**Four-module miniature circuit breaker, three protected phases plus switched neutral**

**Who needs it**
- Electricians who fit distribution boards in homes and small businesses.
- It protects three-phase wiring against overload and short circuit.

**What it must do**
- 10 A, 230/400 V, 50 Hz, characteristic B, 10 kA, 4 kV impulse, to EN 60898-1.
- Carry 11.3 A for an hour; trip within an hour at 14.5 A; trip at once somewhere between 30 and 50 A.
- One hand action switches all four poles, with 40 N at most. A fault in any phase opens all four, even if the handle is held on.
- The neutral makes first and breaks last.
- At least 4 mm of air between open contacts.
- The front shows the true state of the contacts, even if one has welded.
- 4,000 operations; heat loss 6 W at most.

**What it must fit**
- 35 mm top-hat rail, EN 60715 TH35-7.5: pushed straight on, removed without tools, secure under 50 N up or down at the front.
- DIN 43880 boards: four 18 mm modules. The part passing through the cover is 45 mm high at most; the rest stays behind a cover 45 mm in front of the rail.
- Height 100 mm at most. A closed door stands 85 mm in front of the rail.
- Mass 700 g at most.
- Copper wires of 1 to 25 mm², solid or rigid stranded, at top and bottom, tightened to 2 N m.
- Comb busbars at 18 mm pitch, pins 4 to 5 mm wide, 1.5 mm thick and 12 mm long, clamped together with a wire.

**Where it works**
- Indoors, -5 to 40 °C, IP20.

**Volume, cost and making**
- 200,000 a year.
- A middle-priced product: cost counts, but not before safety.
- The maker is a usual switchgear firm, with presswork, turning, moulding, wire forming, plating, welding and assembly lines, and suppliers for castings, rubber, sintered parts, electronics and standard hardware.

The designer's answer:

**What the ratings ask for**

Two different faults have to be sensed. An overload between 11.3 and 14.5 A has to be timed over minutes. A short circuit has to be cut within milliseconds. A heated strip alone is too slow for the second, and a magnet alone cannot time the first, so each phase gets both. The neutral needs neither and only switches.

The rail load is 50 N at the front, 64.5 mm from the rail. Across lips 35 mm apart that gives 50 × 64.5 / 35 = 92 N of pull. The weight, 7 N at most, rests on the upper lip and, acting some 33 mm out, adds about 7 N of pull.

**Four poles, not one wide box**

One 72 mm moulding would need three inner walls, and each mechanism would have to go down a narrow shaft. Four separate 18 mm poles, each a base and a cover, can be loaded from the open side. The same two moulds then make 800,000 pairs a year, and the neutral uses them too. Two shell walls part neighbouring poles. Six tube rivets hold the stack together.

Within the 90 mm height, terminals take both ends. The mechanism lies in front, the arc chute behind, and the magnet between the chute and the front.

**A linkage that cannot be held closed**

The handle turns 80 degrees. Its 3.8 mm crank pushes a wire link, the link pushes a pawl, and the pawl sits on a carrier that closes the contact arm. A latch keeps the pawl from turning. Once the latch moves, the pawl swings and the carrier opens, whatever the hand does. A rigid link from handle to carrier would be simpler, but a held handle would hold the fault on.

When on, the link is 1.4 mm past dead centre and carries about 21 N. It acts 1.5 mm from the pawl pin and the latch 7.2 mm from it, so the latch holds only 21 × 1.5 / 7.2 = 4.4 N. The pawl overlaps the latch by 0.55 mm at 7.6 mm radius, which is 4 degrees of turn to release.

Phase contacts touch at 14 degrees of carrier travel. With its play taken up, the linkage takes the carrier to about 17; with the give of the parts I expect 16.4. The contact spring then presses with (8.3 - 7.5 + 0.4) mm × 9.8 N/mm × 9 / 27.3 = 3.9 N. The neutral arm's foot is 0.7 mm longer, so it touches 1.5 degrees sooner.

The pawl carries a red flag and the carrier a green one, behind a clear window. They follow the contacts, not the handle.

**Sensing overload and short circuit**

The bimetal is 0.5 mm thick and 8 mm wide over its heated length, with about 5 milliohm. It has to lift 0.7 mm to reach the latch and 1.2 mm to turn it: 1.9 mm. I size it for 2.1 mm at 13 A. It stands on a bow of the arc runner, and an M2.5 screw bends that bow to set the trip point.

The coil has 12.5 turns, so 30 to 50 A gives 375 to 625 ampere-turns. Its plunger moves 3 mm. The striker frees the latch after about 1.8 mm, and its last 0.6 mm knocks the contact about 1.2 mm open.

**One trip opens four**

A rigid trip bar would make one bimetal move four latches, four times the friction. Instead, pins in the latches reach into the neighbouring poles with free travel. A phase latch turns 4 degrees before it takes the next phase along, and 9 degrees before it takes the neutral. Each bimetal therefore releases only its own latch.

**Splitting the arc**

The arc runs from the contacts along the fixed contact's horn and the runner into 11 steel plates at 1.8 mm pitch. That makes at most 12 short arcs. At about 25 V each they add up to 300 V, against a phase peak of 325 V. This limits the current strongly, but only a test can prove 10 kA. Fibre cheeks line the chute, and the gas leaves at the rear of the underside.

**Terminals for wire and comb**

A folded steel cage surrounds the copper tongue. The wire space in front is 7.6 mm deep and 8.2 mm wide; a rigid stranded 25 mm² wire is up to 6.6 mm thick. The 1.8 mm space behind takes the comb pin. The screw presses a pad on the wire, then draws the cage forward on to the pin, so one screw clamps both.

At 2 N m the M5 screw gives about 2 / (0.2 × 0.005) = 2,000 N. Two lapped 2 mm layers give it five turns of thread.

**Holding the rail**

A fixed hook deep enough to hold would need the breaker tilted on to the rail. Sprung catches at both lips let it go straight on. Four share the 99 N, about 25 N each. Pulling a slide 3 mm forward withdraws its catch 2.5 mm down a 40 degree ramp.

**Processes and bought parts**

- Shells, levers, handles, slides, catches and windows are injection moulded. Shells have 0.5 degree draft, and their openings lie on the seam or point along the mould's pull. Shells are flame-retardant glass-filled PA6; latches, carriers and catches are PBT-GF30.
- Tongues, arms, runners, plates, yokes and cages are stamped from strip. Runner and fixed contact are finished on a multi-slide.
- Screws, most pins, cores and plungers are cold headed. Springs, coils and links are formed from wire. Contact tips are sintered silver tin oxide.
- Axles (ISO 2338, 2 × 14), setting screws (ISO 4026, M2.5 × 8) and braid are bought.

**Order of assembly**

Terminals, magnets, chutes, levers and bimetals are built as groups. The base takes the axle, slides with catches and guards, then runner with bimetal, upper terminal, chute, magnetic group and levers. Springs, handle, link and window follow, and the cover closes the pole. A phase pole is then calibrated through the upper comb slot, and the trip pins are pressed in through wall ports. Four poles are stacked, the rivets flared, and the handle bar snapped on.

**Check against the brief**

*Size.* Width 72 mm and height 90 mm: met. The bar reaches 76.3 mm from the rail in mid-swing, against 85: met. Behind the cover nothing passes 44.2 mm with the slides home: met. The case's nose is 45 mm high, the limit itself, so its moulding tolerance must lie wholly below that. Its lower edge is 10 mm below the handle's axle. A bar lowered to 48 degrees would hang about 1.8 mm below that edge, and a hand that lifts it to free the cover could switch the circuits on. The bar therefore stops at 36 degrees, where it reaches 15.3 × sin 36° + 0.7 × cos 36° = 9.6 mm below the axle: met. There the front wall no longer meets the lever, so the heel on the handle's drum stops it at both ends, against ribs in the shells. Raised, the bar stands at 44 degrees and ends 0.9 mm below the window.

*Mass.* 616 g against 700: met.

*Contacts.* The open gap is 6.3 mm in the phases and 5.6 mm in the neutral: met. Neutral order follows from the sizes; timing is to be tested. Opening with the handle held, common trip and indication with a welded contact work by geometry and are also to be tested.

*Hand force.* At most 4 × 25 × 3.8 / 13 = 29 N from the links, plus about 3 N from return springs. Friction is to be tested against 40 N.

*Electrical.* Bimetal and coil lose about 0.9 W per phase. The rated total is 5.2 W against 6: met on paper, to be measured. Trip currents (36 to 45 A expected for the magnet), 10 kA, 4 kV, 4,000 operations and the temperature range are to be tested.

*Terminals.* Wire and comb sizes: met. The torque is missed on paper. The cage's tapped and rear walls are highly stressed in bending: clamping a comb pin, the rear one sees about 2,000 × 12.6 / 8 / (8.6 × 2² / 6) = 550 MPa, and DC01 yields at 280 MPa at most. Case hardening isn't in the model yet. The cage needs a stronger, hardened steel or thicker walls, and then the torque test. IP20 is also to be tested; I expect only 0.5 mm between a test finger and live metal at the mouths, so the tolerances there have to be added up before release.

*Rail.* Straight fitting and removal without tools are to be tested. The slides do not stay open, so four have to be held together at about 13 N each, 52 N in all. If a hand cannot do that, the slides need a detent that keeps them open. The 50 N load is to be tested.

*Cost.* Not costed. The riveted case cannot be repaired; the breaker is replaced whole.

design.py (build123d, millimetres) builds the pieces and their assembly, and ends with product, the parts list, where each made piece names the folder of its shop programs. Its other words: bodies: what moves as one, the first standing still; joins: how the copies of a body hold; joints: a tree, each at 0 in the pose drawn; stops: copies that meet at the end of a range; loops: pins that close a linkage; couples: gears, screws, belts and cables; followers: pushed along until they touch; springs: their two ends; order: each copy with the way it comes from, and how far; show: about six seconds of the product at work; stands: false if it is held, hung or bolted down; mounted: what a wall, door or bench holds; yearly: how many are made in a year; spec: the ratings, loads, sizes and flows of such a product; harnesses: wires and cables with their ends, holds and runs, cut to length. Part 1 of 2:

FILE: design.py
"""Miniature circuit breaker, 3+N, B10, 10 kA, for a 35 mm rail. Drawn switched off, with its terminals open.

Side outlines are (u, z): u forward from the rail's face (u = -y), z up. Angles count from forward to up.
x runs across a pole from its middle, base to the left. Spans are (from, to).
"""
from functools import cache
from math import acos, atan2, cos, degrees, dist, radians, sin, tan

from build123d import *


# Case
POLES, PITCH, HEIGHT = 4, 18, 90
HALF = PITCH / 2
DRAFT, WALL, FLOOR, PLAY = 0.5, 1.3, 7.6, 0.15  # FLOOR: from the pole's middle to a side wall
BACK, SHOULDER, FRONT = -5.4, 44, 64.5
NOSE_LOW, NOSE_TOP = 22.5, 67.5  # DIN 43880 cover window
RAIL_LOW, RAIL_TOP, LIP_SLOT = 27.35, 62.65, 1.3  # EN 60715 TH35 rail
NOSE_SEAM, SEAM_STEP, LAP = 4, 44.2, 3.4
BAND, GRIP_BACK, GRIP_STEP = 43.2, 38.3, 2.6
RIM, FIELD = 0.9, 0.2
CHEEK_R, CHEEK_X, COLLAR_R, SLOT_TOP = 9.5, 6, 7.9, 40.2
WINDOW_Z, WINDOW_X = (44.5, 47), -0.8
RIVETS = [(4.8, 79.3), (39.8, 74), (39.8, 16), (61.3, 64.2), (51.5, 25.7), (4.4, 11.5)]
SLEEVES = [c for c in RIVETS if c[0] < SHOULDER]  # these pass near live metal or through the exhaust
RIVET_D, RIVET_WALL, RIVET_HEAD, RIVET_SEAT = 2.5, 0.3, 4, 7.8
BOSS_R, SLEEVE_R, SOCKET_R, BARRIER_U, BARRIER_Z = 2.4, 2.2, 3.1, (1.4, 2.55), (19, 71)
EYELET, PORT, PORT_D, DIMPLE = (11, 56.5), (58, 56), 6.5, (5, 18.3)  # PORT: for the couplers of the next pole, or of an auxiliary switch
KEY_HOLES, KEY_SLOTS = [(48.4, 64.7), (46.9, 61.4), (49.6, 58.6)], [(55, 64.4), (21.5, 19.4)]  # in the left side, for accessories
PIN_D, PIN_L, PIN_BOSS, TIGHT = 2, 14, 4.8, 0.015  # TIGHT: of a knurled pin in the carrier, under its knurl

# Handle and bar
AXLE, DRUM_R, DRUM_HALF, HUB_R = (61, 32.5), 7, 3.8, 2
OFF, SWING = -36, 80  # OFF: keeps the lowered bar within the nose's height
CRANK_R, CRANK_ANGLE = 3.8, 35
TENON, TENON_HALF, TENON_X, BARB, EYE_W = (8.6, 12.1), 1.2, 2.8, (9.7, 10.7), 2.5
BAR_R, BAR_HALF, BAR_L, RIBBED = (10, 12.2, 15), 2.4, 71, 25
RETURN_WIRE, RETURN_R, RETURN_TURNS, RETURN_PITCH, RETURN_X = 0.4, 2.5, 5.5, 0.5, -7.3
RETURN_LEG, PEG_REACH, PEG_R = 5, 3.4, 0.75

# Mechanism, measured from the main pin
PIVOT = (49.5, 51.5)
PAWL_PIN, LINK_EYE = (9.9, -3.5), (7.6, -6.7)
PAWL_PIN_L, PAWL_HEAD = 8, (3.4, 0.7)
PLATE_X, LEVER_X = (-4.6, -2.1), (2.1, 4.1)
GAP_ANGLE, OVERLAP, TAIL = 14, 0.55, 7.2
FIT, AXLE_FIT, LINK_FLEX = 0.1, 0.04, 0.05  # play of the five running bores and of the axle's seats; what the loaded link gives
RESET = 9  # at off the link draws the pawl this far back from the latch: twice what the bores' play takes
ARM_T, ARM_HALF, ARM_HUB, CONTACT = 1.5, 1.5, 3, (-27.3, -3)
NEUTRAL_LEAD = 0.7  # the neutral's foot is longer, so that it makes first and breaks last
TRIP_GAP, HAMMER = 0.7, 0.6  # from striker and bimetal to the latch when on; the last of the stroke, which knocks the arm open once the latch is free
SPRING_U, SPRING_Z = (-2.5, 5), 9
OPENER_U, OPENER_Z, OPENER_SEAT, OPENER_LEAN = -6.5, (-9.2, 1.1), 2, 35  # across and along the opening spring, which leans its foot away from the yoke
LATCH_SPRING_U, LATCH_PEG_X = (-2, 5.5), (2.9, 4.9)
POST_BACK, POST_STEP, POST_END = SPRING_U[1] - 0.9, 2.4, 5.4  # POST_STEP keeps the latch spring off the contact spring
POST_FRONT, POST_LOW, FEELER_U, FEELER_R = 6.8, 6, -17, 1.05
LINK_D, LINK_R, LINK_X, LINK_ENDS = 1.4, 2.2, 6.7, (-2, 2.1)
COUPLER_D, COUPLER_X, COUPLER_ANGLE, COUPLER_R = 1.5, (0.8, 12.8), 20.5, {1: 10.5, -1: 8.7}  # COUPLER_R: to the right, to the left
LAG, NEUTRAL_LAG = 4, 9  # a latch turns so far before it takes its neighbour along: a bimetal has only its own to move, and the neutral's goes last
# Coil springs: outer diameter, wire, fitted length, free length, active coils
SPRINGS = {"opening": (3.6, 0.55, OPENER_Z[1] - OPENER_Z[0], 12.2, 10), "contact": (3.4, 0.6, SPRING_U[1] - SPRING_U[0], 8.3, 6),
           "latch": (2.8, 0.25, SPRING_U[1] - SPRING_U[0], 8.5, 8), "plunger": (2.7, 0.2, 7, 9.5, 9), "catch": (2.6, 0.3, 9.5, 12, 9)}

SCREW_Z, SCREW_HOLE, SCREW_TURN, WELL_U = 8, 7.3, 110, 40.6  # WELL_U: the rib that keeps the head out of a test finger's reach
SCREW_D, SCREW_PITCH, SCREW_L, SCREW_U, HEAD_D, HEAD_RIM, HEAD_H = 5, 0.8, 14, 38.3, 8, 2, 2.8
CROSS = [(5, 1.35, 0.9), (4.2, 1.2, 1.7), (3.4, 1.05, 2.5)]
CROSS_W, SLOT_W, SLOT_DEPTH = 1.2, 1, 1.4
SPIGOT_D, SPIGOT_L, PAD, PAD_T, PAD_HOLE, PAD_SINK = 2.5, 1.25, (10, 8.2), 1.5, 2.7, 0.8
CAGE_U, CAGE_W, CAGE_H, CAGE_T, CAGE_R, CAGE_LAP = (10.2, 28.7), 14.6, 8.6, 2, 1, 0.04
MOUTH_X, FUNNELS = 4.1, [(9, 12.4), (18, 26.5)]
GUARD_Z, GUARD_EAR = (0.2, 3.6), 5.45
GROOVE, GROOVE_Z = (7.6, 0.6, 0.2), [SCREW_Z + 2.5 * k for k in (-1, 0, 1)]  # coined in the tongues, to grip the wire

# Current path: centre lines of the strips
STRIP_T, STRIP_R, TONGUE_W, CONTACT_W = 1.2, 1.5, 9.6, 7
BLADE_U, BLADE_Z, LEG_U = 14.6, (SCREW_Z - CAGE_H / 2, 15.2), 26.6
LOWER_TONGUE = [*[(BLADE_U, z) for z in BLADE_Z], (LEG_U, BLADE_Z[1]), (LEG_U, 27)]
UPPER_TONGUE = [*[(BLADE_U, HEIGHT - z) for z in BLADE_Z], (32, HEIGHT - BLADE_Z[1])]
FIXED_CONTACT = [(LEG_U, 37), (LEG_U, 47.1), (12, 47.1), (23.5, 47.1 - 11.5 * tan(radians(31)))]
RUNNER_T, RUNNER_R, RUNNER_U, BOW_U, BOW_Z, FOOT_Z = 1, 1.5, 3.1, 19.5, (64, 70.5), 62.8
RUNNER = [(RUNNER_U, 20.5), (RUNNER_U, 43.7), (21.6, 59), (RUNNER_U, 59),  # running face, nose
          (RUNNER_U, BOW_Z[1]), (BOW_U, BOW_Z[1]), (BOW_U, BOW_Z[0]), (11.4, BOW_Z[0]), (9.3, FOOT_Z), (4.6, FOOT_Z)]  # bow, and the foot for the bimetal
TIP, TIP_T = 4.4, 0.8
BIMETAL_L, BIMETAL_NECK, BIMETAL_W, BIMETAL_T = 32, (24, 26), (8, 3.2), 0.5
BIMETAL_ROOT = (4.8, FOOT_Z - RUNNER_T / 2 - BIMETAL_T)
SETTER_U, SETTER_D, SETTER_L, SETTER_COLLAR = 13.1, 2.5, 8, 0.9  # its key goes in by the upper comb slot
STRAP_L, STRAP_W = 19, 7
PLATES, PLATE_T, PLATE_PITCH, PLATE_U, CHUTE_Z = 11, 0.8, 1.8, 4.8, (22, 39)
PLATE_HALF, TAB_Z, LINER_T, LINER_U = 6.45, (4, 11), 1, (3.7, 24.7)

# Magnetic release
COIL, COIL_R, COIL_WIRE, COIL_TURNS, COIL_PITCH, LEAD_R, LEAD_L = (34, 32), 4.55, 1.4, 12.5, 1.5, 2.2, 4.5
YOKE_U, YOKE_Z, YOKE_T, YOKE_R, YOKE_W = (28.5, 40.6), (21, 43), 1.2, 0.9, 14.9
TUBE_D, TUBE_BORE, TUBE_LOW = 7.5, 6, 19.6
CORE_L, CORE_NECK, CORE_BORE, CORE_POCKET = 6, 4.4, 2.3, 3
STROKE, STRIKER_D, STRIKER_L, STRIKER_TOP, STRIKER_HEAD, STRIKER_SEAT = 3, 2, 14.5, 44.9, (5.5, 1.1), 1.92
CORE_TOP = YOKE_Z[1] - YOKE_T / 2
PLUNGER_TOP = CORE_TOP - CORE_L - STROKE

# Rail slides and catches: the lower ones; the upper ones are the same, turned over
SLIDE_Z, SLIDE_X, STEM_X, STEM_BACK = (1.2, 2.35), 7.3, 3.9, 28
GRIP_X, GRIP_POCKET = HALF - 0.3, (0.8, 3.8, 1)
FRAME_X, CROSSBAR_U, SLIDE_STOP = GUARD_EAR + PLAY, (6.9, 8.4), 8.2
CATCH_X, CATCH_TOP, CATCH_SEAT, CATCH_SPRING_U = 4, 25.3, (14, 23.5), -1.5
CATCH_TIP, CATCH_SLOT, WEDGE_U, WEDGE_Z = 29.3, 1.15, -0.5, (27.5, 28.15)
SPINE_T, SPINE_X, FOOT_X, FOOT_LOW = 1.2, 6.5, 3, 3.6
RAMP, RAMP_FOOT, CATCH_TRAVEL = 40, (2.6, 4.6), 2.5  # RAMP: steep enough for the catch's spring to drive the slide back
BRIDGE_U, BRIDGE_X, BRIDGE_TOP, PILLAR_BACK = (2.8, 4.5), FOOT_X + 0.3, 7.2, 1.4


def turn(point, angle, about=(0, 0)):
    """A point given from `about`, turned round it."""
    c, s = cos(radians(angle)), sin(radians(angle))
    return (about[0] + point[0] * c - point[1] * s, about[1] + point[0] * s + point[1] * c)


def heading(a, b):
    return degrees(atan2(b[1] - a[1], b[0] - a[0]))


def corner(a, b, from_a, from_b):
    """The point at these distances from a and b, left of the way from a to b."""
    d = dist(a, b)
    return turn((from_a, 0), heading(a, b) + degrees(acos((from_a**2 + d**2 - from_b**2) / (2 * from_a * d))), a)


def main(point):
    return turn(point, 0, PIVOT)


def box(u0, u1, z0, z1):
    return [(u0, z0), (u1, z0), (u1, z1), (u0, z1)]


def channel(half, wall, back, floor, rim):
    """A U-shaped seat, from one end of its back round to the other."""
    leg = [(half + wall, back), (half + wall, rim), (half, rim), (half, floor)]
    return [*leg, *[(-u, z) for u, z in reversed(leg)]]


def flip(points):
    """The same outline at the other end of the case."""
    return [(u, HEIGHT - z) for u, z in reversed(points)]


def opener(end, points, about=PIVOT):
    """Points given across and along the opening spring, from its foot (0) or its head (1)."""
    return [turn((OPENER_U + across, OPENER_Z[end] + along), OPENER_LEAN, about) for across, along in points]


def ramp(u):
    return (u, RAMP_FOOT[1] + (u - RAMP_FOOT[0]) * tan(radians(RAMP)))


# What follows from the linkage
CRANK, CRANK_ON = (turn((CRANK_R, 0), CRANK_ANGLE + a, AXLE) for a in (0, SWING))
EYE = turn((LINK_EYE[0] - PAWL_PIN[0], LINK_EYE[1] - PAWL_PIN[1]), RESET, main(PAWL_PIN))
LINK_L = dist(CRANK, EYE)
LOST = (5 * FIT + AXLE_FIT) / 2 + LINK_FLEX  # when on, the springs take up all play; the trip gaps count from there
CLOSE = heading(PIVOT, corner(PIVOT, CRANK_ON, dist((0, 0), LINK_EYE), LINK_L - LOST)) - heading((0, 0), LINK_EYE)
FEELER = turn((FEELER_U, BIMETAL_ROOT[1] + BIMETAL_T + TRIP_GAP + FEELER_R - PIVOT[1]), -CLOSE)
NOSE_R = (dist((0, 0), PAWL_PIN) ** 2 - TAIL**2) ** 0.5  # the pawl's tail presses straight at the main pin
NOSE_ANGLE = heading((0, 0), corner(PAWL_PIN, (0, 0), TAIL, NOSE_R))
COMB_U, WIRE_U = (CAGE_U[0] + CAGE_T, BLADE_U - STRIP_T / 2), (BLADE_U + STRIP_T / 2, SCREW_U - SCREW_L - PAD_T)  # the two chambers
OPENER_FOOT, OPENER_HEAD = (turn((OPENER_U, z), OPENER_LEAN, PIVOT) for z in OPENER_Z)
SLIDE_TRAVEL = CATCH_TRAVEL / tan(radians(RAMP))
YOKE = [(YOKE_U[0], YOKE_Z[0]), (YOKE_U[1], YOKE_Z[0]), (YOKE_U[1], YOKE_Z[1]), (YOKE_U[0], YOKE_Z[1])]
CAGE_SIDE, CAGE_L = (CAGE_W - CAGE_T) / 2, CAGE_U[1] - CAGE_U[0] - CAGE_T
CAGE = [(CAGE_L - CAGE_T - CAGE_LAP, CAGE_SIDE - CAGE_T / 2 - CAGE_R), (CAGE_L - CAGE_T - CAGE_LAP, -CAGE_SIDE), (0, -CAGE_SIDE), (0, CAGE_SIDE), (CAGE_L, CAGE_SIDE), (CAGE_L, -CAGE_SIDE)]
CAGE_PLANE = Plane((0, 0, 0), x_dir=(0, -1, 0), z_dir=(0, 0, 1))
LEAD_REACH = COIL[0] - LEG_U - (STRIP_T + COIL_WIRE) / 2
UP, DOWN = (Align.CENTER, Align.CENTER, Align.MIN), (Align.CENTER, Align.CENTER, Align.MAX)


def side(x=0, origin=(0, 0)):
    """The plane of the side outlines at x, for a piece whose origin is that point of the outline."""
    return Plane((x, origin[0], -origin[1]), x_dir=(0, -1, 0), z_dir=(-1, 0, 0))


def prism(outline, x0, x1, draft=DRAFT):
    """A side outline (points or a face) extruded from x0 to x1, narrowing by the draft."""
    wire = outline.outer_wire() if isinstance(outline, Face) else Wire.make_polygon(outline)
    end = wire.offset_2d(-abs(x1 - x0) * tan(radians(draft)), kind=Kind.INTERSECTION) if draft else wire
    return Solid.make_loft([side(x0) * wire, side(x1) * end], ruled=True)


def cone(centre, radius, x0, x1, draft=DRAFT):
    plane, height = Plane((x0, -centre[0], centre[1]), z_dir=(x1 - x0, 0, 0)), abs(x1 - x0)
    return Solid.make_cone(radius, radius - height * tan(radians(draft)), height, plane) if draft else Solid.make_cylinder(radius, height, plane)


def block(outline, x0, x1, mode=Mode.ADD, draft=DRAFT):
    add(prism(outline, x0, x1, draft), mode=mode)


def post(centre, radius, x0, x1, mode=Mode.ADD, draft=DRAFT):
    add(cone(centre, radius, x0, x1, draft), mode=mode)


def bore(centres, diameter, x0=-HALF, x1=HALF):
    add([cone(centre, diameter / 2, x0, x1, 0) for centre in centres], mode=Mode.SUBTRACT)


def strip(path, thickness, width, radius, plane=None):
    """Bent strip along a centre line, with its origin where the line starts."""
    with BuildPart() as part:
        with BuildSketch(plane or side(0, path[0])):
            with BuildLine():
                FilletPolyline(*path, radius=radius + thickness / 2)
            trace(line_width=thickness)
        extrude(amount=width / 2, both=True)
    return part.part


def tube(outer, inner, length):
    with BuildPart() as part:
        Cylinder(outer / 2, length, align=UP)
        Cylinder(inner / 2, length, align=UP, mode=Mode.SUBTRACT)
    return part.part


# The shells' outline, and the room inside it
END = [(29.5, 0), (GRIP_BACK, 0.1), (GRIP_BACK, GRIP_STEP), (SHOULDER, GRIP_STEP), (SHOULDER, 17.7), (BAND, 17.7), (BAND, 20.6), (SHOULDER, 21.2),
       (SHOULDER, NOSE_LOW), (57.3, NOSE_LOW), (57.5, 22.9), (58.3, 22.9), (58.5, NOSE_LOW)]
OUTLINE = [(BACK, 0), *END, (62.5, NOSE_LOW), (FRONT, 25), (FRONT, NOSE_TOP), *flip(END), (-2, HEIGHT), (BACK, 67), (-2.3, RAIL_TOP - 0.25),
           (-LIP_SLOT, RAIL_TOP - 0.25), (-LIP_SLOT, RAIL_TOP), (0, RAIL_TOP), (0, RAIL_LOW), (-2, RAIL_LOW), (BACK, 22.5)]
END_ROOM = [(38.7, 1), (38.7, 2.5), (37, 2.5), (37, 3), (42.8, 3), (42.8, 15), (41.5, 15), (41.5, 23.9)]
ROOM = [(-4.2, 1), *END_ROOM, (61, 23.9), (FRONT - 1.1, 27), (FRONT - 1.1, 66.1), *flip(END_ROOM), (-1, 89), (-4.2, 67.2),
        (-2.4, HEIGHT - CATCH_TOP - 0.08), (WALL, HEIGHT - CATCH_TOP - 0.08), (WALL, CATCH_TOP + 0.08), (-1.9, CATCH_TOP + 0.08), (-4.2, 22.1)]
# Ribs: outline, and the x that they rise to from the side wall
FULL, CATCH_STOP, POCKET_U, GUIDE_X = NOSE_SEAM, CATCH_SEAT[1] - CATCH_TRAVEL, CAGE_U[0] - 1, 1 - SPINE_X
PINCH = RUNNER_T / 2 - 0.04  # half the slot whose draft wedges the bimetal's bow
END_RIBS = [(box(SLIDE_STOP, 43, 2.45, 3.55), FULL), (box(POCKET_U, CAGE_U[0], 3, 13), FULL), (box(POCKET_U, 43, 12.45, 13.55), FULL), (box(40.4, 43, 13, 16), FULL),  # terminal pocket
            (box(WELL_U, WELL_U + 1, 3, 13), FULL), (box(40.9, 43.5, 3, 13), -6.1),  # screw's well, wall behind the notch
            (box(17.5, 19.5, 13, BLADE_Z[1] - 0.7), -3.5), (box(17.5, 19.5, BLADE_Z[1] + 0.7, 17.2), -3.5),  # tongue's seat
            (box(2, CAGE_U[0] - 0.2, 2.5, 3.5), GUIDE_X), (box(SPINE_T + 0.05, 2.4, 2.55, 12), GUIDE_X),  # slide's guide, catch's front guide
            (box(-4.5, -0.05, FOOT_LOW, 4.6), -CATCH_X - 0.3), (box(-1.2, -0.05, 13.3, 26), -CATCH_X - 0.3),  # catch's rear guides, at foot and head
            (box(-4.5, -0.15, 12.8, CATCH_SEAT[0] + 0.06), FULL), (box(-4.5, -2.95, 13.5, CATCH_STOP + 0.3), FULL)]  # catch spring's seat
RIBS = [*END_RIBS, *[(flip(outline), top) for outline, top in END_RIBS],
        (box(*BARRIER_U, 11.5, 78.5), FULL), (box(1, 2, 25.6, 64.4), FULL),  # behind the runner
        (box(2, 4.5, 19.3, 20.35), FULL), (box(3.65, 4.7, 19.2, 21.9), FULL), (box(2, 4, 39.15, 42.5), -3.65),  # runner's seats, clear of its running face
        (box(2, 10.4, BOW_Z[1] + PINCH, 72), FULL), (box(2, 4, 65, 67), -3.65),
        ([(3.65, 64.5), (4.7, 64.5), (4.7, 68), (5.7, 69), (10.4, 69), (10.4, BOW_Z[1] - PINCH), (5.2, BOW_Z[1] - PINCH), (3.65, 68.5)], FULL),  # bow's seat
        (box(POCKET_U, 25, 16.9, 17.9), FULL), (box(POCKET_U, CAGE_U[0], 13, 17.5), FULL), (box(24.8, 25.9, 16.9, 44.9), FULL),  # gas duct and partition
        ([(20.5, 45.4), (24, 45.4), (25, 44.4), (25.8, 44.4), (25.8, 45.2), (24.5, 46.54), (20.5, 46.54)], FULL),  # shelf under the fixed contact
        (box(5.5, 28, 59.65, 60.65), FULL), (box(27.4, 28.5, 48, 60.75), -ARM_T / 2 - 0.2),  # arc chamber's roof, and its front wall, whose slit guides the arm
        (box(16, 25, 20.8, 21.9), -5), (box(4, 25, 39.15, 40.15), -6),  # chute's seat
        (box(27.3, 28.35, 17.5, 21.7), FULL), (box(27.3, 28.35, 42.3, 48.5), FULL),  # slots of the two legs
        (box(25.5, 27.6, 17.5, 21.7), -TONGUE_W / 2 - PLAY), (box(25.5, 27.6, 42.3, 44.9), -3.65), (box(25.3, 28, 47.85, 48.9), -2.2),
        (box(28, 39.5, 18.5, TUBE_LOW + 0.04), FULL), (box(38, 42, 17, 20.3), FULL), (box(28, 31, 43.7, 44.9), -4), (box(38.5, 42, 43.7, 44.7), -5.2),  # yoke's seat
        (box(41.3, 42.4, 37.8, 44.7), FULL),
        (opener(0, channel(OPENER_SEAT, 1.1, -1.2, 0.06, 1.4)), FULL), (opener(0, box(-OPENER_SEAT - 0.4, OPENER_SEAT + 0.4, -0.5, 1.3)), -OPENER_SEAT),  # opening spring's seat
        (box(PIVOT[0] + POST_FRONT, 59.5, 62, 66.5), -2.5),  # carrier's stop
        (box(60, 64, 63, 67), FULL), (box(50, 53, 23.5, 25), FULL),  # webs of two rivet bosses
        (box(59, 63.6, 23.5, 26.5), FULL),  # handle's stop when on
        ([turn((-4, -9.2), -SWING, AXLE), turn((-4, -6), -SWING, AXLE), *opener(0, [(2.5, -0.6), (0, -0.6)])], FULL)]  # its stop when off, joined to the opening spring's seat
# Round recesses in a side: centre, radius, depth
RECESSES = [*[(c, 2.3 if c[0] > SHOULDER / 2 else 2.9, HALF - RIVET_SEAT) for c in RIVETS], (EYELET, 3.9, 1), (EYELET, 1.2, 3), (PORT, 3.8, 0.6)]
LEVER = [(6, -3), (TENON[0], -BAR_HALF), (TENON[0], BAR_HALF), (6, 3)]
PANE = [(FRONT - 0.05, WINDOW_Z[0]), (FRONT - 0.05, WINDOW_Z[1]), (FRONT - 0.55, WINDOW_Z[1] + 0.3), (FRONT - 1.05, WINDOW_Z[1]),
        (FRONT - 1.05, WINDOW_Z[0]), (FRONT - 0.55, WINDOW_Z[0] - 0.3)]
SEALS = (-15, 39)


def shell_blank(cover):
    """A shell's solid outer shape with all that is open to its side; both shells are drawn as the left one."""
    recesses = RECESSES + [(DIMPLE, 2.9, 0.6) if cover else (AXLE, 3, 0.5)]
    with BuildPart() as blank:
        with BuildSketch(mode=Mode.PRIVATE) as outline:
            Polygon(*OUTLINE, align=None)
            fillet(outline.vertices().sort_by_distance((FRONT, NOSE_TOP))[0], 0.8)
        block(outline.face(), NOSE_SEAM, -HALF)
        post(AXLE, CHEEK_R, -CHEEK_X, -HALF)
        with BuildSketch(side(-HALF)):  # sunk field inside a rim
            Polygon(*[p for p in OUTLINE if not 57 < p[0] < 59], align=None)
            with Locations(AXLE):
                Circle(CHEEK_R)
            offset(amount=-RIM, kind=Kind.INTERSECTION)
            for centre, radius, _ in recesses:
                with Locations(centre):
                    Circle(radius + 1.1, mode=Mode.SUBTRACT)
        extrude(amount=-FIELD, mode=Mode.SUBTRACT)
        add([cone(centre, radius, -HALF, depth - HALF, 10) for centre, radius, depth in recesses], mode=Mode.SUBTRACT)
        if not cover:
            add([cone(centre, 1.35, -HALF, 0.6 - HALF) for centre in KEY_HOLES], mode=Mode.SUBTRACT)
            add([prism(box(u - 2.1, u + 2.1, z - 1.3, z + 1.3), -HALF, 0.6 - HALF) for u, z in KEY_SLOTS], mode=Mode.SUBTRACT)
        notch = [(10, -1.6), (10, 1.6), (7.8, 1.6), (7, 0.7), (7, -0.7), (7.8, -1.6)]  # for the seal wire
        add([prism([turn(p, angle, AXLE) for p in notch], -HALF, 1.5 - HALF) for angle in SEALS], mode=Mode.SUBTRACT)
        block(box(-LIP_SLOT - 0.2, 0.2, 62, 63.6), -HALF, -CHEEK_X, Mode.SUBTRACT)  # relief in the rail's hook
        with BuildSketch(Plane.XZ.offset(SHOULDER + 1)):  # notch beside one screw
            with Locations((-HALF, HEIGHT - SCREW_Z if cover else SCREW_Z)):
                SlotOverall(4, 2)
        extrude(amount=-3, mode=Mode.SUBTRACT)
    return blank.part


@cache
def shell_room():
    """The room inside a shell, between its ribs and bosses"""
    with BuildPart() as room:
        block(ROOM, NOSE_SEAM, -FLOOR)
        add([prism(outline, -FLOOR, top) for outline, top in RIBS], mode=Mode.SUBTRACT)
        add([cone(centre, radius + 0.9, -FLOOR, depth + 1.1 - HALF) for centre, radius, depth in RECESSES[:-1]], mode=Mode.SUBTRACT)
        add([cone(centre, SOCKET_R if centre in SLEEVES else BOSS_R, -FLOOR, FULL) for centre in RIVETS], mode=Mode.SUBTRACT)
        add([cone(AXLE, 6, -NOSE_SEAM, -FLOOR), cone(AXLE, DRUM_R + 0.3, NOSE_SEAM, -NOSE_SEAM)])
        add([cone(centre, HUB_R, -FLOOR, -PIN_BOSS) for centre in (AXLE, PIVOT)], mode=Mode.SUBTRACT)
        block(box(56, 57.5, 28.5, AXLE[1] - RETURN_R - RETURN_WIRE / 2), -FLOOR, -6.1, Mode.SUBTRACT)  # return spring's rest
    return room.part


def beyond_seam(cover):
    """All that lies on the other shell's side of the stepped seam."""
    nose = -NOSE_SEAM if cover else NOSE_SEAM
    with BuildPart() as beyond:
        with BuildSketch(Plane.XY.offset(-HEIGHT)):
            Polygon((0, HEIGHT), (0, -SEAM_STEP), (nose, -SEAM_STEP - 0.2), (nose, -2 * HEIGHT), (HEIGHT, -2 * HEIGHT), (HEIGHT, HEIGHT), align=None)
        extrude(amount=3 * HEIGHT)
    return beyond.part


def shell(cover):
    cut = Mode.SUBTRACT
    notches = [(box(BAND - 0.2, 45, 16.3, NOSE_LOW - 0.1), 4.6), (box(STEM_BACK - 0.2, 39, -1, 1.5), STEM_X + PLAY),  # label recess, slide's stem
               (box(FUNNELS[0][0], 28.5, -1, 1.5), MOUTH_X), (box(COMB_U[0], BLADE_U, 12, 14), 2.7),  # mouth, way for the comb pin's tip
               ([(COMB_U[0] - 1.8, 2), (WIRE_U[1] + 1.8, 2), (WIRE_U[1], 3.05), (WIRE_U[1], 4), (COMB_U[0], 4), (COMB_U[0], 3.05)], MOUTH_X),  # lead-ins to the chambers
               (box(COMB_U[1] - 0.15, WIRE_U[0] + 0.15, -1, 14), TONGUE_W / 2 + PLAY), (box(-6, WEDGE_U + 0.3, CATCH_STOP, 29), CATCH_X + PLAY)]  # slot of guard and tongue, catch's way
    with BuildPart() as part:
        add(shell_blank(cover))
        post(AXLE, COLLAR_R, -CHEEK_X, -NOSE_SEAM)
        add([shell_room(), beyond_seam(cover)], mode=cut)
        add([prism(end(outline), NOSE_SEAM, -depth) for outline, depth in notches for end in (list, flip)], mode=cut)
        slot = [turn(LEVER[0], OFF, AXLE), turn((11.2, -1.8), OFF, AXLE), (72, SLOT_TOP), (62, SLOT_TOP)]  # its lower end lies along the lowered lever
        add([prism(slot, NOSE_SEAM, -NOSE_SEAM), prism(box(62, 66, *WINDOW_Z), NOSE_SEAM, WINDOW_X), prism(PANE, NOSE_SEAM, WINDOW_X)], mode=cut)
        block(box(-1, 5, -1, 1.5), 0, -5, cut)  # gas vent
        funnels = []
        for z, inward in ((0, 1), (HEIGHT, -1)):
            for u0, u1 in FUNNELS:
                mouth = Plane((0, -(u0 + u1) / 2, z), x_dir=(1, 0, 0), z_dir=(0, 0, inward))
                funnels.append(Solid.make_loft([Wire.make_rect(2 * MOUTH_X + 2.4, u1 - u0 + 2, mouth), Wire.make_rect(2 * MOUTH_X - 0.4, u1 - u0 - 0.4, mouth.offset(0.7))], True))
        add(funnels, mode=cut)
        with BuildSketch(Plane.XZ.offset(WELL_U - 0.5)):
            with Locations((0, SCREW_Z), (0, HEIGHT - SCREW_Z)):
                Circle(SCREW_HOLE / 2)
        extrude(amount=5, mode=cut)
        if cover:  # the base's sleeves and barrier cross the seam, for creepage to the rivets and the rail
            add([cone(centre, SLEEVE_R + 0.06, 0, -LAP - 0.1) for centre in SLEEVES], mode=cut)
            block(box(WALL - 0.1, BARRIER_U[1] + 0.1, BARRIER_Z[0] - 0.1, BARRIER_Z[1] + 0.1), 0, 0.1 - FLOOR, cut)
            block(opener(0, box(0.3 - OPENER_SEAT, OPENER_SEAT - 0.3, 0.2, 1.2)), -NOSE_SEAM, -OPENER_SEAT)  # shuts the opening spring's seat
        else:
            add([cone(centre, SLEEVE_R, 0, LAP) for centre in SLEEVES])
            block(box(BARRIER_U[0] + 0.08, BARRIER_U[1] - 0.08, *BARRIER_Z), 0, FLOOR - 0.2)
            add([prism(end(box(42.3, 45, 17.8, 20.8)), NOSE_SEAM, -4.5) for end in (list, flip)], mode=cut)  # label pockets
        add([cone(centre, RIVET_D / 2 + 0.15, NOSE_SEAM, -HALF) for centre in RIVETS], mode=cut)
        holes = [*[(turn((8, 0), a, AXLE), 1.3, HALF) for a in SEALS], (PORT, PORT_D, HALF),
                 *[(c, PIN_D + fit, PIN_L / 2 + 0.1) for c, fit in ((AXLE, AXLE_FIT), (PIVOT, FIT))]]
        add([cone(centre, diameter / 2, -depth, NOSE_SEAM, 0) for centre, diameter, depth in holes], mode=cut)
    return part.part


def make_base():
    return shell(False)


def make_cover():
    return mirror(shell(True), Plane.YZ)


def make_window():
    with BuildPart() as part:
        block([(u - FRONT, z - WINDOW_Z[0]) for u, z in PANE], NOSE_SEAM, WINDOW_X)
    return part.part


def make_rivet():
    """Tube, flared at both ends after fitting."""
    r, head = RIVET_D / 2, RIVET_HEAD / 2
    grip = (POLES - 1) * PITCH / 2 + RIVET_SEAT
    with BuildPart() as part:
        with BuildSketch(Plane.XZ):
            Polygon((r - RIVET_WALL, 0), (r, 0), (r, grip), (head, grip), (head, grip + RIVET_WALL), (r, grip + RIVET_WALL), (r - RIVET_WALL, grip), align=None)
            mirror(about=Plane.XZ)
        revolve(axis=Axis.Z)
    return part.part


def make_handle():
    """The lever points forward. The heel behind stops it when on and when off; the peg takes the return spring."""
    with BuildPart() as part:
        for way in (-1, 1):
            post((0, 0), DRUM_R, 0, way * DRUM_HALF)
            block(LEVER, 0, way * DRUM_HALF)
            block(box(8, TENON[1], -TENON_HALF, TENON_HALF), 0, way * TENON_X, draft=0)
            block([(BARB[0], -1), (BARB[0], -TENON_HALF - 0.35), (BARB[0] + 0.3, -TENON_HALF - 0.35), (BARB[1], -TENON_HALF), (BARB[1], -1)], 0, way * 1.1, draft=0)
            block([turn(p, -OFF - SWING) for p in box(-4, -2, -8.2, -5)], 0, way * 3)
            with BuildSketch(mode=Mode.PRIVATE) as pocket:
                SlotArc(CenterArc((0, 0), 4.1, 224, 151, mode=Mode.PRIVATE), 3.2)
            block(pocket.face(), way * DRUM_HALF, way * 0.8, Mode.SUBTRACT, 0)
            post(turn((4.3, 0), 121), 1.5, way * DRUM_HALF, way * 0.8, Mode.SUBTRACT)
        post(turn((4.5, 0), 172), 1.1, DRUM_HALF, -2, Mode.SUBTRACT)
        post((0, 0), HUB_R, 0.2 - PIN_BOSS, PIN_BOSS - 0.2, draft=0)
        post(turn((-PEG_REACH, RETURN_R + RETURN_WIRE / 2 + PEG_R), -OFF), PEG_R, -DRUM_HALF, -5.7, draft=0)
        bore([(0, 0)], PIN_D + FIT)
        bore([turn((CRANK_R, 0), CRANK_ANGLE - OFF)], LINK_D + FIT)
    return part.part


def make_handle_bar():
    """A channel that snaps over the four tenons, with its origin on the handles' axis."""
    inner, waist, tip = BAR_R
    poles = [((i - (POLES - 1) / 2) * PITCH, 0) for i in range(POLES)]
    with BuildPart() as part:
        with BuildSketch(side()) as section:
            Polygon((inner, -BAR_HALF), (waist, -BAR_HALF), (tip, -0.6), (tip, 0.6), (waist, BAR_HALF), (inner, BAR_HALF), align=None)
            fillet(section.vertices().filter_by(lambda v: v.X > inner + 1), 0.8)
        extrude(amount=BAR_L / 2, both=True)
        with BuildSketch(side()):  # stepped grip ribs
            for k in range(6):
                Polygon(*box(waist - 1, waist + 0.5 * (k + 1) + 0.1, 0.34 * k - BAR_HALF, BAR_HALF - 0.34 * k), align=None)
        extrude(amount=RIBBED / 2, both=True)
        with BuildSketch():  # tabs
            with Locations(*poles):
                Polygon((-3, -inner), (3, -inner), (1.8, -TENON[0] - 0.05), (-1.8, -TENON[0] - 0.05), align=None)
        extrude(amount=BAR_HALF, both=True)
        with BuildSketch():  # channel, with a wall at each side of a tenon
            with Locations((0, -inner)):
                Rectangle(BAR_L, 2 * (TENON[1] - inner))
            with Locations(*[(x + way * (TENON_X + 0.6), -inner) for x, _ in poles for way in (-1, 1)]):
                Rectangle(1, 6, mode=Mode.SUBTRACT)
        extrude(amount=TENON_HALF + 0.03, both=True, mode=Mode.SUBTRACT)
        with BuildSketch():  # eyes for the barbs
            with Locations(*[(x, -sum(BARB) / 2) for x, _ in poles]):
                Rectangle(EYE_W, BARB[1] - BARB[0] + 0.1)
        extrude(amount=-BAR_HALF, mode=Mode.SUBTRACT)
    return part.part


def coiled(wire, radius, pitch, turns, lead):
    """A right-hand coil about z that starts on +x and ends on -x; both ends go on along the lead."""
    helix = Edge.make_helix(pitch, pitch * turns, radius)
    arcs = round(4 * turns)
    with BuildPart() as part:
        with BuildSketch(Plane.XZ.shift_origin((radius, 0, 0))) as section:
            Circle(wire / 2)
        first = sweep(path=Pos(radius, 0) * lead)
        sweep(section.sketch, Wire([helix.trim(k / arcs, (k + 1) / arcs) for k in range(arcs)]), is_frenet=True)
        add(first.rotate(Axis((0, 0, pitch * turns / 2), (0, 1, 0)), 180))
    return part.part


def make_return_spring():
    """Wound left hand: one leg lies on the base's rest, the handle's peg winds the other up."""
    with BuildLine() as lead:
        Line((0, 0), (0, -RETURN_LEG))
    return mirror(coiled(RETURN_WIRE, RETURN_R, RETURN_PITCH, RETURN_TURNS, lead.wire()), Plane.XZ)


def make_coil():
    """12.5 turns of 1.5 mm2, sized to hold at 30 A and throw the latch at about 42 A; its enamel is left out"""
    with BuildLine() as lead:
        FilletPolyline((0, 0), (0, -LEAD_REACH), (-LEAD_R - LEAD_L, -LEAD_REACH), radius=LEAD_R)
    return coiled(COIL_WIRE, COIL_R, COIL_PITCH, COIL_TURNS, lead.wire())


def make_link():
    with BuildPart() as part:
        with BuildLine() as path:
            FilletPolyline((LINK_ENDS[0], 0), (LINK_X, 0), (LINK_X, -LINK_L), (LINK_ENDS[1], -LINK_L), radius=LINK_R)
        with BuildSketch(Plane.YZ.offset(LINK_ENDS[0])):
            Circle(LINK_D / 2)
        sweep(path=path.wire())
    return part.part


def make_carrier():
    """Side plate with the springs' post, the lug that lifts the arm, the pawl's boss, and the green flag, which has left the window when the contacts touch."""
    left, right = PLATE_X
    seat, groove = SPRING_U[1], (SPRING_Z - 1.75, SPRING_Z + 1.75)
    lug = opener(1, channel(OPENER_SEAT, 0.9, 0.6, 0, -0.8), (0, 0))
    flag = [turn((r, 0), a) for r, a in ((13.7, -33), (13.7, -28), (13.7, -23), (13.7, -18.5), (12.7, -18.5), (12.7, -26), (12.7, -33))]
    with BuildPart() as part:
        block([lug[-1], lug[-2], (-2.4, -3.8), (5.5, -9), flag[6], *flag[:4], (10.5, -1.9), (7.2, -1.9), (6.4, -1.1), (6.4, 1.5), (5, 4.3), (POST_FRONT, POST_LOW),
               (POST_FRONT, 11.7), (POST_BACK, 11.7), (-2, 2.5), (-8, 0.6)], right, left, draft=0)
        post((0, 0), 2.3, right, -ARM_T / 2 - PLAY, draft=0)
        post(PAWL_PIN, 1.9, right, LEVER_X[0] - 0.1)
        block([turn(p, -24) for p in box(10.5, 13.2, -1, 1)], right, LEVER_X[0] - 0.1)
        block([(POST_BACK, POST_LOW), (POST_FRONT, POST_LOW), (POST_FRONT, 11.7), (POST_BACK, 11.7), (POST_BACK, groove[1]), (seat, groove[1]),
               (seat, groove[0]), (POST_BACK, groove[0])], right, POST_END)
        block(box(POST_BACK, LATCH_SPRING_U[1], groove[0] - 0.1, groove[1] + 0.1), POST_END, POST_STEP, Mode.SUBTRACT)
        block([*lug[1:], *[turn((u, -ARM_HALF), -GAP_ANGLE) for u in (-7.8, -2.9)]], right, 1.9)
        block(flag, right, NOSE_SEAM + 0.3)
        bore([(0, 0), PAWL_PIN], PIN_D - TIGHT)
    return part.part


def make_pawl():
    """The link pushes its eye, its tail bears on the latch, and its red skirt stands in the window while the contacts touch.
    With a welded contact the falling handle draws the skirt against the carrier's flag: red still shows, and the handle stops short of off."""
    def own(points):
        return [(u - PAWL_PIN[0], z - PAWL_PIN[1]) for u, z in points]

    rim = [turn((TAIL, 0), NOSE_ANGLE - 90 + a, PAWL_PIN) for a in (0, 22, 44)]  # holds the latch off until the pawl is back
    skirt = [turn((r, 0), a) for r, a in ((12, -50), (13.3, -50), (13.3, -43), (13.3, -36.5), (12, -36.5))]
    with BuildPart() as part:
        with BuildSketch(side(LEVER_X[1], PAWL_PIN)):
            with BuildLine():
                ThreePointArc(*rim)
                Polyline(rim[2], *skirt[1:], (11.2, -4.5), (8.6, -2.2), turn((NOSE_R, 2), NOSE_ANGLE), rim[0])
            make_face()
            with Locations(PAWL_PIN):
                Circle(1.95)
        extrude(amount=LEVER_X[1] - LEVER_X[0])
        block(own(skirt), LEVER_X[1], WINDOW_X - 0.1, draft=0)
        bore([(0, 0)], PIN_D + FIT)
        bore(own([LINK_EYE]), LINK_D + FIT)
    return part.part


def make_pawl_pin():
    with BuildPart() as part:
        Cylinder(PAWL_HEAD[0] / 2, PAWL_HEAD[1], align=UP)
        Cylinder(PIN_D / 2, PAWL_PIN_L, align=DOWN)
        chamfer(part.edges().sort_by(Axis.Z)[0], 0.2)
    return part.part


def make_latch(neutral=False):
    """Nose for the pawl, a lug under the carrier's post, a socket for its couplers with a paddle for its neighbours', anvil over the striker, feeler over the bimetal."""
    seat, pad = SPRING_U[0], LATCH_SPRING_U[0]
    paddle = [turn(p, COUPLER_ANGLE - (NEUTRAL_LAG if neutral else LAG)) for p in box(7.8, 11.2, -COUPLER_D / 2 - 1.2, -COUPLER_D / 2)]
    socket = [*paddle[:2], *[turn(p, COUPLER_ANGLE) for p in ((12.1, -1), (12.1, 1.55), (7.1, 1.55), (7.1, -1))]]
    anvil = [turn((u, STRIKER_TOP + TRIP_GAP - PIVOT[1] + z), -CLOSE) for u, z in box(-15.8, -14, 0, 1.8)]
    feeler = [(-9.8, 12), (FEELER[0] + 0.8, FEELER[1] + 0.4), (FEELER[0] - 0.8, FEELER[1] - 0.4), (-11.4, 10.2)]
    with BuildPart() as part:
        post((0, 0), 2.4, LEVER_X[0], PIN_BOSS - 0.2, draft=0)
        post((0, 0), 2.4, LEVER_X[0], ARM_T / 2 + PLAY, draft=0)
        block([turn(p, NOSE_ANGLE) for p in ((0, -2), (NOSE_R - 0.04, -1.2), (NOSE_R - 0.04, OVERLAP), (0, 1.2))], *LEVER_X, draft=0)
        block([(0, 0), (seat, 6), (seat, 11.3), *([(-5, 11.3)] if neutral else feeler), (-5, 8), (-2, 0)], *LEVER_X, draft=0)
        for front, half in ((pad, 1.6), (pad + 1.3, 0.45)):  # the spring's pad and peg
            block(box(seat - 1, front, SPRING_Z - half, SPRING_Z + half), *LATCH_PEG_X, draft=0)
        block([(0, -1.2), paddle[0], (8, 3.5), (POST_FRONT, POST_LOW), (5.4, POST_LOW), (5, 3.5), (0, 1.5)], *LEVER_X, draft=0)
        for way in (-1, 1):
            block(socket, LATCH_PEG_X[0], way * PLATE_X[0])
            block(paddle, LATCH_PEG_X[0], way * (FLOOR - 0.4))
        if not neutral:
            block([anvil[3], anvil[0], anvil[1], (0, -1.8), (0, 1.8), anvil[2]], *LEVER_X, draft=0)
            block(anvil, LEVER_X[0], ARM_T / 2 + 0.35, draft=0)
            post(FEELER, FEELER_R, -0.9, LEVER_X[1], draft=0)
        bore([(0, 0)], PIN_D + FIT)
        for way, radius in COUPLER_R.items():
            bore([turn((radius, 0), COUPLER_ANGLE)], COUPLER_D - TIGHT, way * COUPLER_X[0], way * HALF)
    return part.part


def make_neutral_latch():
    return make_latch(neutral=True)


def make_contact_arm(neutral=False):
    """Flat copper lever: contact foot and horn behind, a heel over the striker, a tail with the contact spring's peg above."""
    u, z, seat = CONTACT[0], CONTACT[1] - NEUTRAL_LEAD * neutral, SPRING_U[0]
    low = STRIKER_TOP + STROKE - HAMMER - PIVOT[1]
    heel = [] if neutral else [(-17, -ARM_HALF), (-15.7, low), (-13.4, low), (-11.5, -ARM_HALF)]
    blade = [(0, ARM_HALF), (-20, ARM_HALF), (u - 2.2, 0.4), (u - 3.2, -0.6), (u - 1.8, z), (u + 1.8, z), (u + 3.8, -ARM_HALF), *heel, (0, -ARM_HALF)]
    with BuildPart() as part:
        with BuildSketch(side()):
            Circle(ARM_HUB)
            Polygon(*[turn(p, -GAP_ANGLE) for p in blade], align=None)
            Polygon((0.5, 2), (seat, 6), (seat, SPRING_Z - 0.75), (seat + 1.5, SPRING_Z - 0.75), (seat + 1.5, SPRING_Z + 0.75), (seat, SPRING_Z + 0.75),
                    (seat, 11.3), (seat - 3, 11.3), (seat - 3, 1), align=None)
            Circle(PIN_D / 2 + 0.06, mode=Mode.SUBTRACT)
        extrude(amount=ARM_T / 2, both=True)
    return part.part


def make_neutral_arm():
    return make_contact_arm(neutral=True)


def make_spring(kind):
    outer, wire, fitted = SPRINGS[kind][:3]
    return tube(outer, outer - 2 * wire, fitted)


def make_pin(diameter, length):
    with BuildPart() as part:
        Cylinder(diameter / 2, length, align=UP)
        chamfer(part.edges().filter_by(GeomType.CIRCLE), diameter / 10)
    return part.part


def make_main_pin():
    return make_pin(PIN_D, PIN_L)


def make_coupler():
    return make_pin(COUPLER_D, COUPLER_X[1] - COUPLER_X[0])


def tongue(path, inward):
    with BuildPart() as part:
        add(strip(path, STRIP_T, TONGUE_W, STRIP_R))
        with BuildSketch(Plane.XZ.offset(STRIP_T / 2)):
            with Locations(*[(0, inward * (z - BLADE_Z[0])) for z in GROOVE_Z]):
                Rectangle(*GROOVE[:2])
        extrude(amount=-GROOVE[2], mode=Mode.SUBTRACT)
    return part.part


def make_lower_tongue():
    return tongue(LOWER_TONGUE, 1)


def make_upper_tongue():
    return tongue(UPPER_TONGUE, -1)


def make_terminal_guard():
    """The bar across a mouth: it covers the tongue's end, and its ears lie under the shells' end walls."""
    low, top = GUARD_Z
    with BuildPart() as part:
        with BuildSketch(Plane.XZ):
            Polygon(*box(-TONGUE_W / 2, TONGUE_W / 2, low, top), align=None)
            Polygon(*box(-GUARD_EAR, GUARD_EAR, *SLIDE_Z), align=None)
        extrude(amount=STRIP_T / 2, both=True)
        chamfer(part.edges().filter_by(Axis.X).group_by(Axis.Z)[0], 0.3)
    return part.part


def make_fixed_contact():
    return strip(FIXED_CONTACT, STRIP_T, CONTACT_W, STRIP_R)


def make_runner():
    """Its nose stands 1.4 from the open arm's horn. Its bow carries the bimetal and springs against the setting screw, which tips the bimetal toward the latch."""
    with BuildPart() as part:
        add(strip(RUNNER, RUNNER_T, CONTACT_W, RUNNER_R))
        with Locations((0, RUNNER_U - SETTER_U, BOW_Z[1] - RUNNER[0][1])):
            Cylinder((SETTER_D + RUNNER_T) / 2, RUNNER_T / 2 + SETTER_COLLAR, align=DOWN)
            Cylinder(SETTER_D / 2, RUNNER_T + 2 * SETTER_COLLAR, mode=Mode.SUBTRACT)
    return part.part


def make_tip():
    with BuildPart() as part:
        Box(TIP, TIP, TIP_T, align=UP)
    return part.part


def leaf(*stations):
    """Flat strip with these (distance from its root, width)."""
    with BuildPart() as part:
        with BuildSketch() as outline:
            Polygon(*[(-width / 2, -along) for along, width in stations], *[(width / 2, -along) for along, width in reversed(stations)], align=None)
            fillet(outline.vertices(), 0.5)
        extrude(amount=BIMETAL_T)
    return part.part


def make_bimetal():
    """TB 20110 to DIN 1715, 5 milliohm: sized to lift 2.1 mm and throw the latch at about 13 A."""
    wide, narrow = BIMETAL_W
    return leaf((0, wide), (BIMETAL_NECK[0], wide), (BIMETAL_NECK[1], narrow), (BIMETAL_L, narrow))


def make_neutral_strap():
    return leaf((0, STRAP_W), (STRAP_L, STRAP_W))


def make_setting_screw():
    with BuildPart() as part:
        Cylinder(SETTER_D / 2, SETTER_L, align=DOWN)
        chamfer(part.edges().sort_by(Axis.Z)[0], 0.3)
        with BuildSketch():
            RegularPolygon(0.65, 6, major_radius=False)
        extrude(amount=-2, mode=Mode.SUBTRACT)
    return part.part


def make_yoke():
    with BuildPart() as part:
        add(strip(YOKE, YOKE_T, YOKE_W, YOKE_R))
        for z, diameter in ((0, TUBE_D + 0.1), (YOKE_Z[1] - YOKE_Z[0], CORE_NECK)):
            with Locations((0, YOKE_U[0] - COIL[0], z)):
                Cylinder(diameter / 2, 2 * YOKE_T, mode=Mode.SUBTRACT)
    return part.part


def make_core():
    """Pole face at z = 0; its neck is pressed into the yoke."""
    with BuildPart() as part:
        Cylinder(TUBE_BORE / 2 + 0.02, CORE_L, align=UP)
        Cylinder(CORE_NECK / 2 + 0.03, CORE_L + YOKE_T, align=UP)
        Cylinder(CORE_BORE / 2, CORE_L + YOKE_T, align=UP, mode=Mode.SUBTRACT)
        Cylinder(CORE_POCKET / 2, SPRINGS["plunger"][2] - STROKE, align=UP, mode=Mode.SUBTRACT)
    return part.part


def make_plunger():
    with BuildPart() as part:
        Cylinder(TUBE_BORE / 2 - 0.1, PLUNGER_TOP - TUBE_LOW, align=UP)
        chamfer(part.edges().filter_by(GeomType.CIRCLE), 0.2)
        with Locations((0, 0, STRIKER_TOP - STRIKER_L - TUBE_LOW)):
            Cylinder(STRIKER_SEAT / 2, STRIKER_L, align=UP, mode=Mode.SUBTRACT)
    return part.part


def make_striker():
    """Insulating pin; its head throws the latch and then hits the arm's heel."""
    with BuildPart() as part:
        add(make_pin(STRIKER_D, STRIKER_L))
        with Locations((0, 0, STRIKER_L)):
            Cylinder(STRIKER_HEAD[0] / 2, STRIKER_HEAD[1], align=DOWN)
    return part.part


def make_coil_tube():
    return tube(TUBE_D, TUBE_BORE, CORE_TOP - TUBE_LOW)


def make_arc_plate():
    high, tab = CHUTE_Z[1] - CHUTE_Z[0], PLATE_HALF + LINER_T
    with BuildPart() as part:
        with BuildSketch(Plane.XZ) as outline:
            Polygon((0, 0), (PLATE_HALF, 0), (PLATE_HALF, TAB_Z[0] - 0.04), (tab, TAB_Z[0] - 0.04), (tab, TAB_Z[1] + 0.04), (PLATE_HALF, TAB_Z[1] + 0.04),
                    (PLATE_HALF, high), (3.5, high), (0, 7), align=None)
            mirror(about=Plane.YZ)
            fillet(outline.vertices().filter_by(lambda v: abs(v.X) < 0.1 and v.Y > 1 or v.Y > high - 0.1), 0.8)
        extrude(amount=PLATE_T)
    return part.part


def make_chute_cheek():
    with BuildPart() as part:
        with BuildSketch(side()):
            Polygon(*box(0, LINER_U[1] - LINER_U[0], 0, CHUTE_Z[1] - CHUTE_Z[0]), align=None)
            with Locations(*[(PLATE_U - LINER_U[0] + k * PLATE_PITCH, 0) for k in range(PLATES)]):
                Polygon(*box(0, PLATE_T, *TAB_Z), align=None, mode=Mode.SUBTRACT)
        extrude(amount=LINER_T / 2, both=True)
    return part.part


def make_cage():
    """Folded ring; the thread runs through both layers of its lapped front, five turns in all."""
    with BuildPart() as part:
        add(strip(CAGE, CAGE_T, CAGE_H, CAGE_R, CAGE_PLANE))
        with BuildSketch(Plane.XZ.offset(CAGE_L / 2)):
            Circle(SCREW_D / 2)
        extrude(amount=CAGE_L, mode=Mode.SUBTRACT)
    return part.part


def recess(span, core):
    """Outline of a cross recess, with a flute between each two arms."""
    arm = [(core, -CROSS_W / 2), (span / 2, -CROSS_W / 2), (span / 2, CROSS_W / 2), (core, CROSS_W / 2), turn((span / 2, 0), 45)]
    return [turn(p, angle) for angle in range(0, 360, 90) for p in arm]

def make_terminal_screw(spigot=None):
    """Its spigot is spread in the pad's countersink, and turns there freely; with `spigot` given, it is still straight and that long."""
    r, land = SPIGOT_D / 2, PAD_T - PAD_SINK
    end = [(0, spigot), (r, spigot)] if spigot else [(0, SPIGOT_L), (r + SPIGOT_L - land, SPIGOT_L), (r, land)]
    with BuildPart() as part:
        with BuildSketch(Plane.XZ):
            with BuildLine():
                Polyline((0, HEAD_H), *[(x, -SCREW_L - z) for x, z in end], (r, -SCREW_L), (SCREW_D / 2, -SCREW_L),
                         (SCREW_D / 2, 0), (HEAD_D / 2, 0), (HEAD_D / 2, HEAD_RIM))
                TangentArc((0, HEAD_H), (HEAD_D / 2, HEAD_RIM), tangent=(1, 0))
            make_face()
        revolve(axis=Axis.Z)
        for span, core, depth in CROSS:
            with BuildSketch(Plane.XY.offset(HEAD_H)):
                Polygon(*recess(span, core), align=None)
            extrude(amount=-depth, mode=Mode.SUBTRACT)
        with Locations((0, 0, HEAD_H - SLOT_DEPTH)):
            Box(HEAD_D + 1, SLOT_W, SLOT_DEPTH, align=UP, mode=Mode.SUBTRACT)
    return part.part


def make_pressure_pad():
    """It fills the cage, which keeps it from turning with the screw. The wire's side is z = 0."""
    with BuildPart() as part:
        with BuildSketch():
            RectangleRounded(*PAD, PAD_T / 2)
            Circle(PAD_HOLE / 2, mode=Mode.SUBTRACT)
        extrude(amount=PAD_T)
        Cone(PAD_HOLE / 2 + PAD_SINK, PAD_HOLE / 2, PAD_SINK, align=UP, mode=Mode.SUBTRACT)
    return part.part


def grip_pocket(way):
    return Pos(way * (GRIP_X - GRIP_POCKET[0] / 2), -(GRIP_BACK + SHOULDER) / 2, SLIDE_Z[1] / 2)


def make_slide():
    """Grip, dished stem, a frame round the mouths, and a bridge whose underside drives the catch's ramp."""
    low, top = SLIDE_Z
    rear, front = PILLAR_BACK, SLIDE_STOP - SLIDE_TRAVEL
    with BuildPart() as part:
        with BuildSketch(Plane.XY.offset(low)):
            Polygon(*box(-SLIDE_X, SLIDE_X, -SHOULDER, -rear), align=None)
            Polygon(*box(-FRAME_X, FRAME_X, -STEM_BACK, -CROSSBAR_U[1]), align=None, mode=Mode.SUBTRACT)
            Polygon(*box(-BRIDGE_X, BRIDGE_X, -CROSSBAR_U[0], 0), align=None, mode=Mode.SUBTRACT)
        extrude(amount=top - low)
        with BuildSketch(side()) as grip:
            Polygon(*box(GRIP_BACK, SHOULDER + 0.2, 0, top), align=None)
            fillet(grip.vertices().sort_by_distance((SHOULDER, 0))[0], 0.5)
        extrude(amount=GRIP_X, both=True)
        with Locations(*map(grip_pocket, (-1, 1))):
            Box(*GRIP_POCKET, mode=Mode.SUBTRACT)
        block(box(STEM_BACK, GRIP_BACK, 0, low), -STEM_X, STEM_X, draft=0)
        with BuildSketch():
            with Locations((0, -36)):
                SlotOverall(12, 6.4, rotation=90)
        extrude(amount=0.5, mode=Mode.SUBTRACT)
        for way in (-1, 1):
            with BuildSketch(Plane.XY.offset(top)):
                with Locations((way * (BRIDGE_X + 1), -(rear + front) / 2)):
                    Rectangle(2, front - rear)
            extrude(amount=BRIDGE_TOP - top, taper=DRAFT)
        block([*map(ramp, BRIDGE_U), *[(u, BRIDGE_TOP) for u in reversed(BRIDGE_U)]], -BRIDGE_X - 1, BRIDGE_X + 1, draft=0)
    return part.part
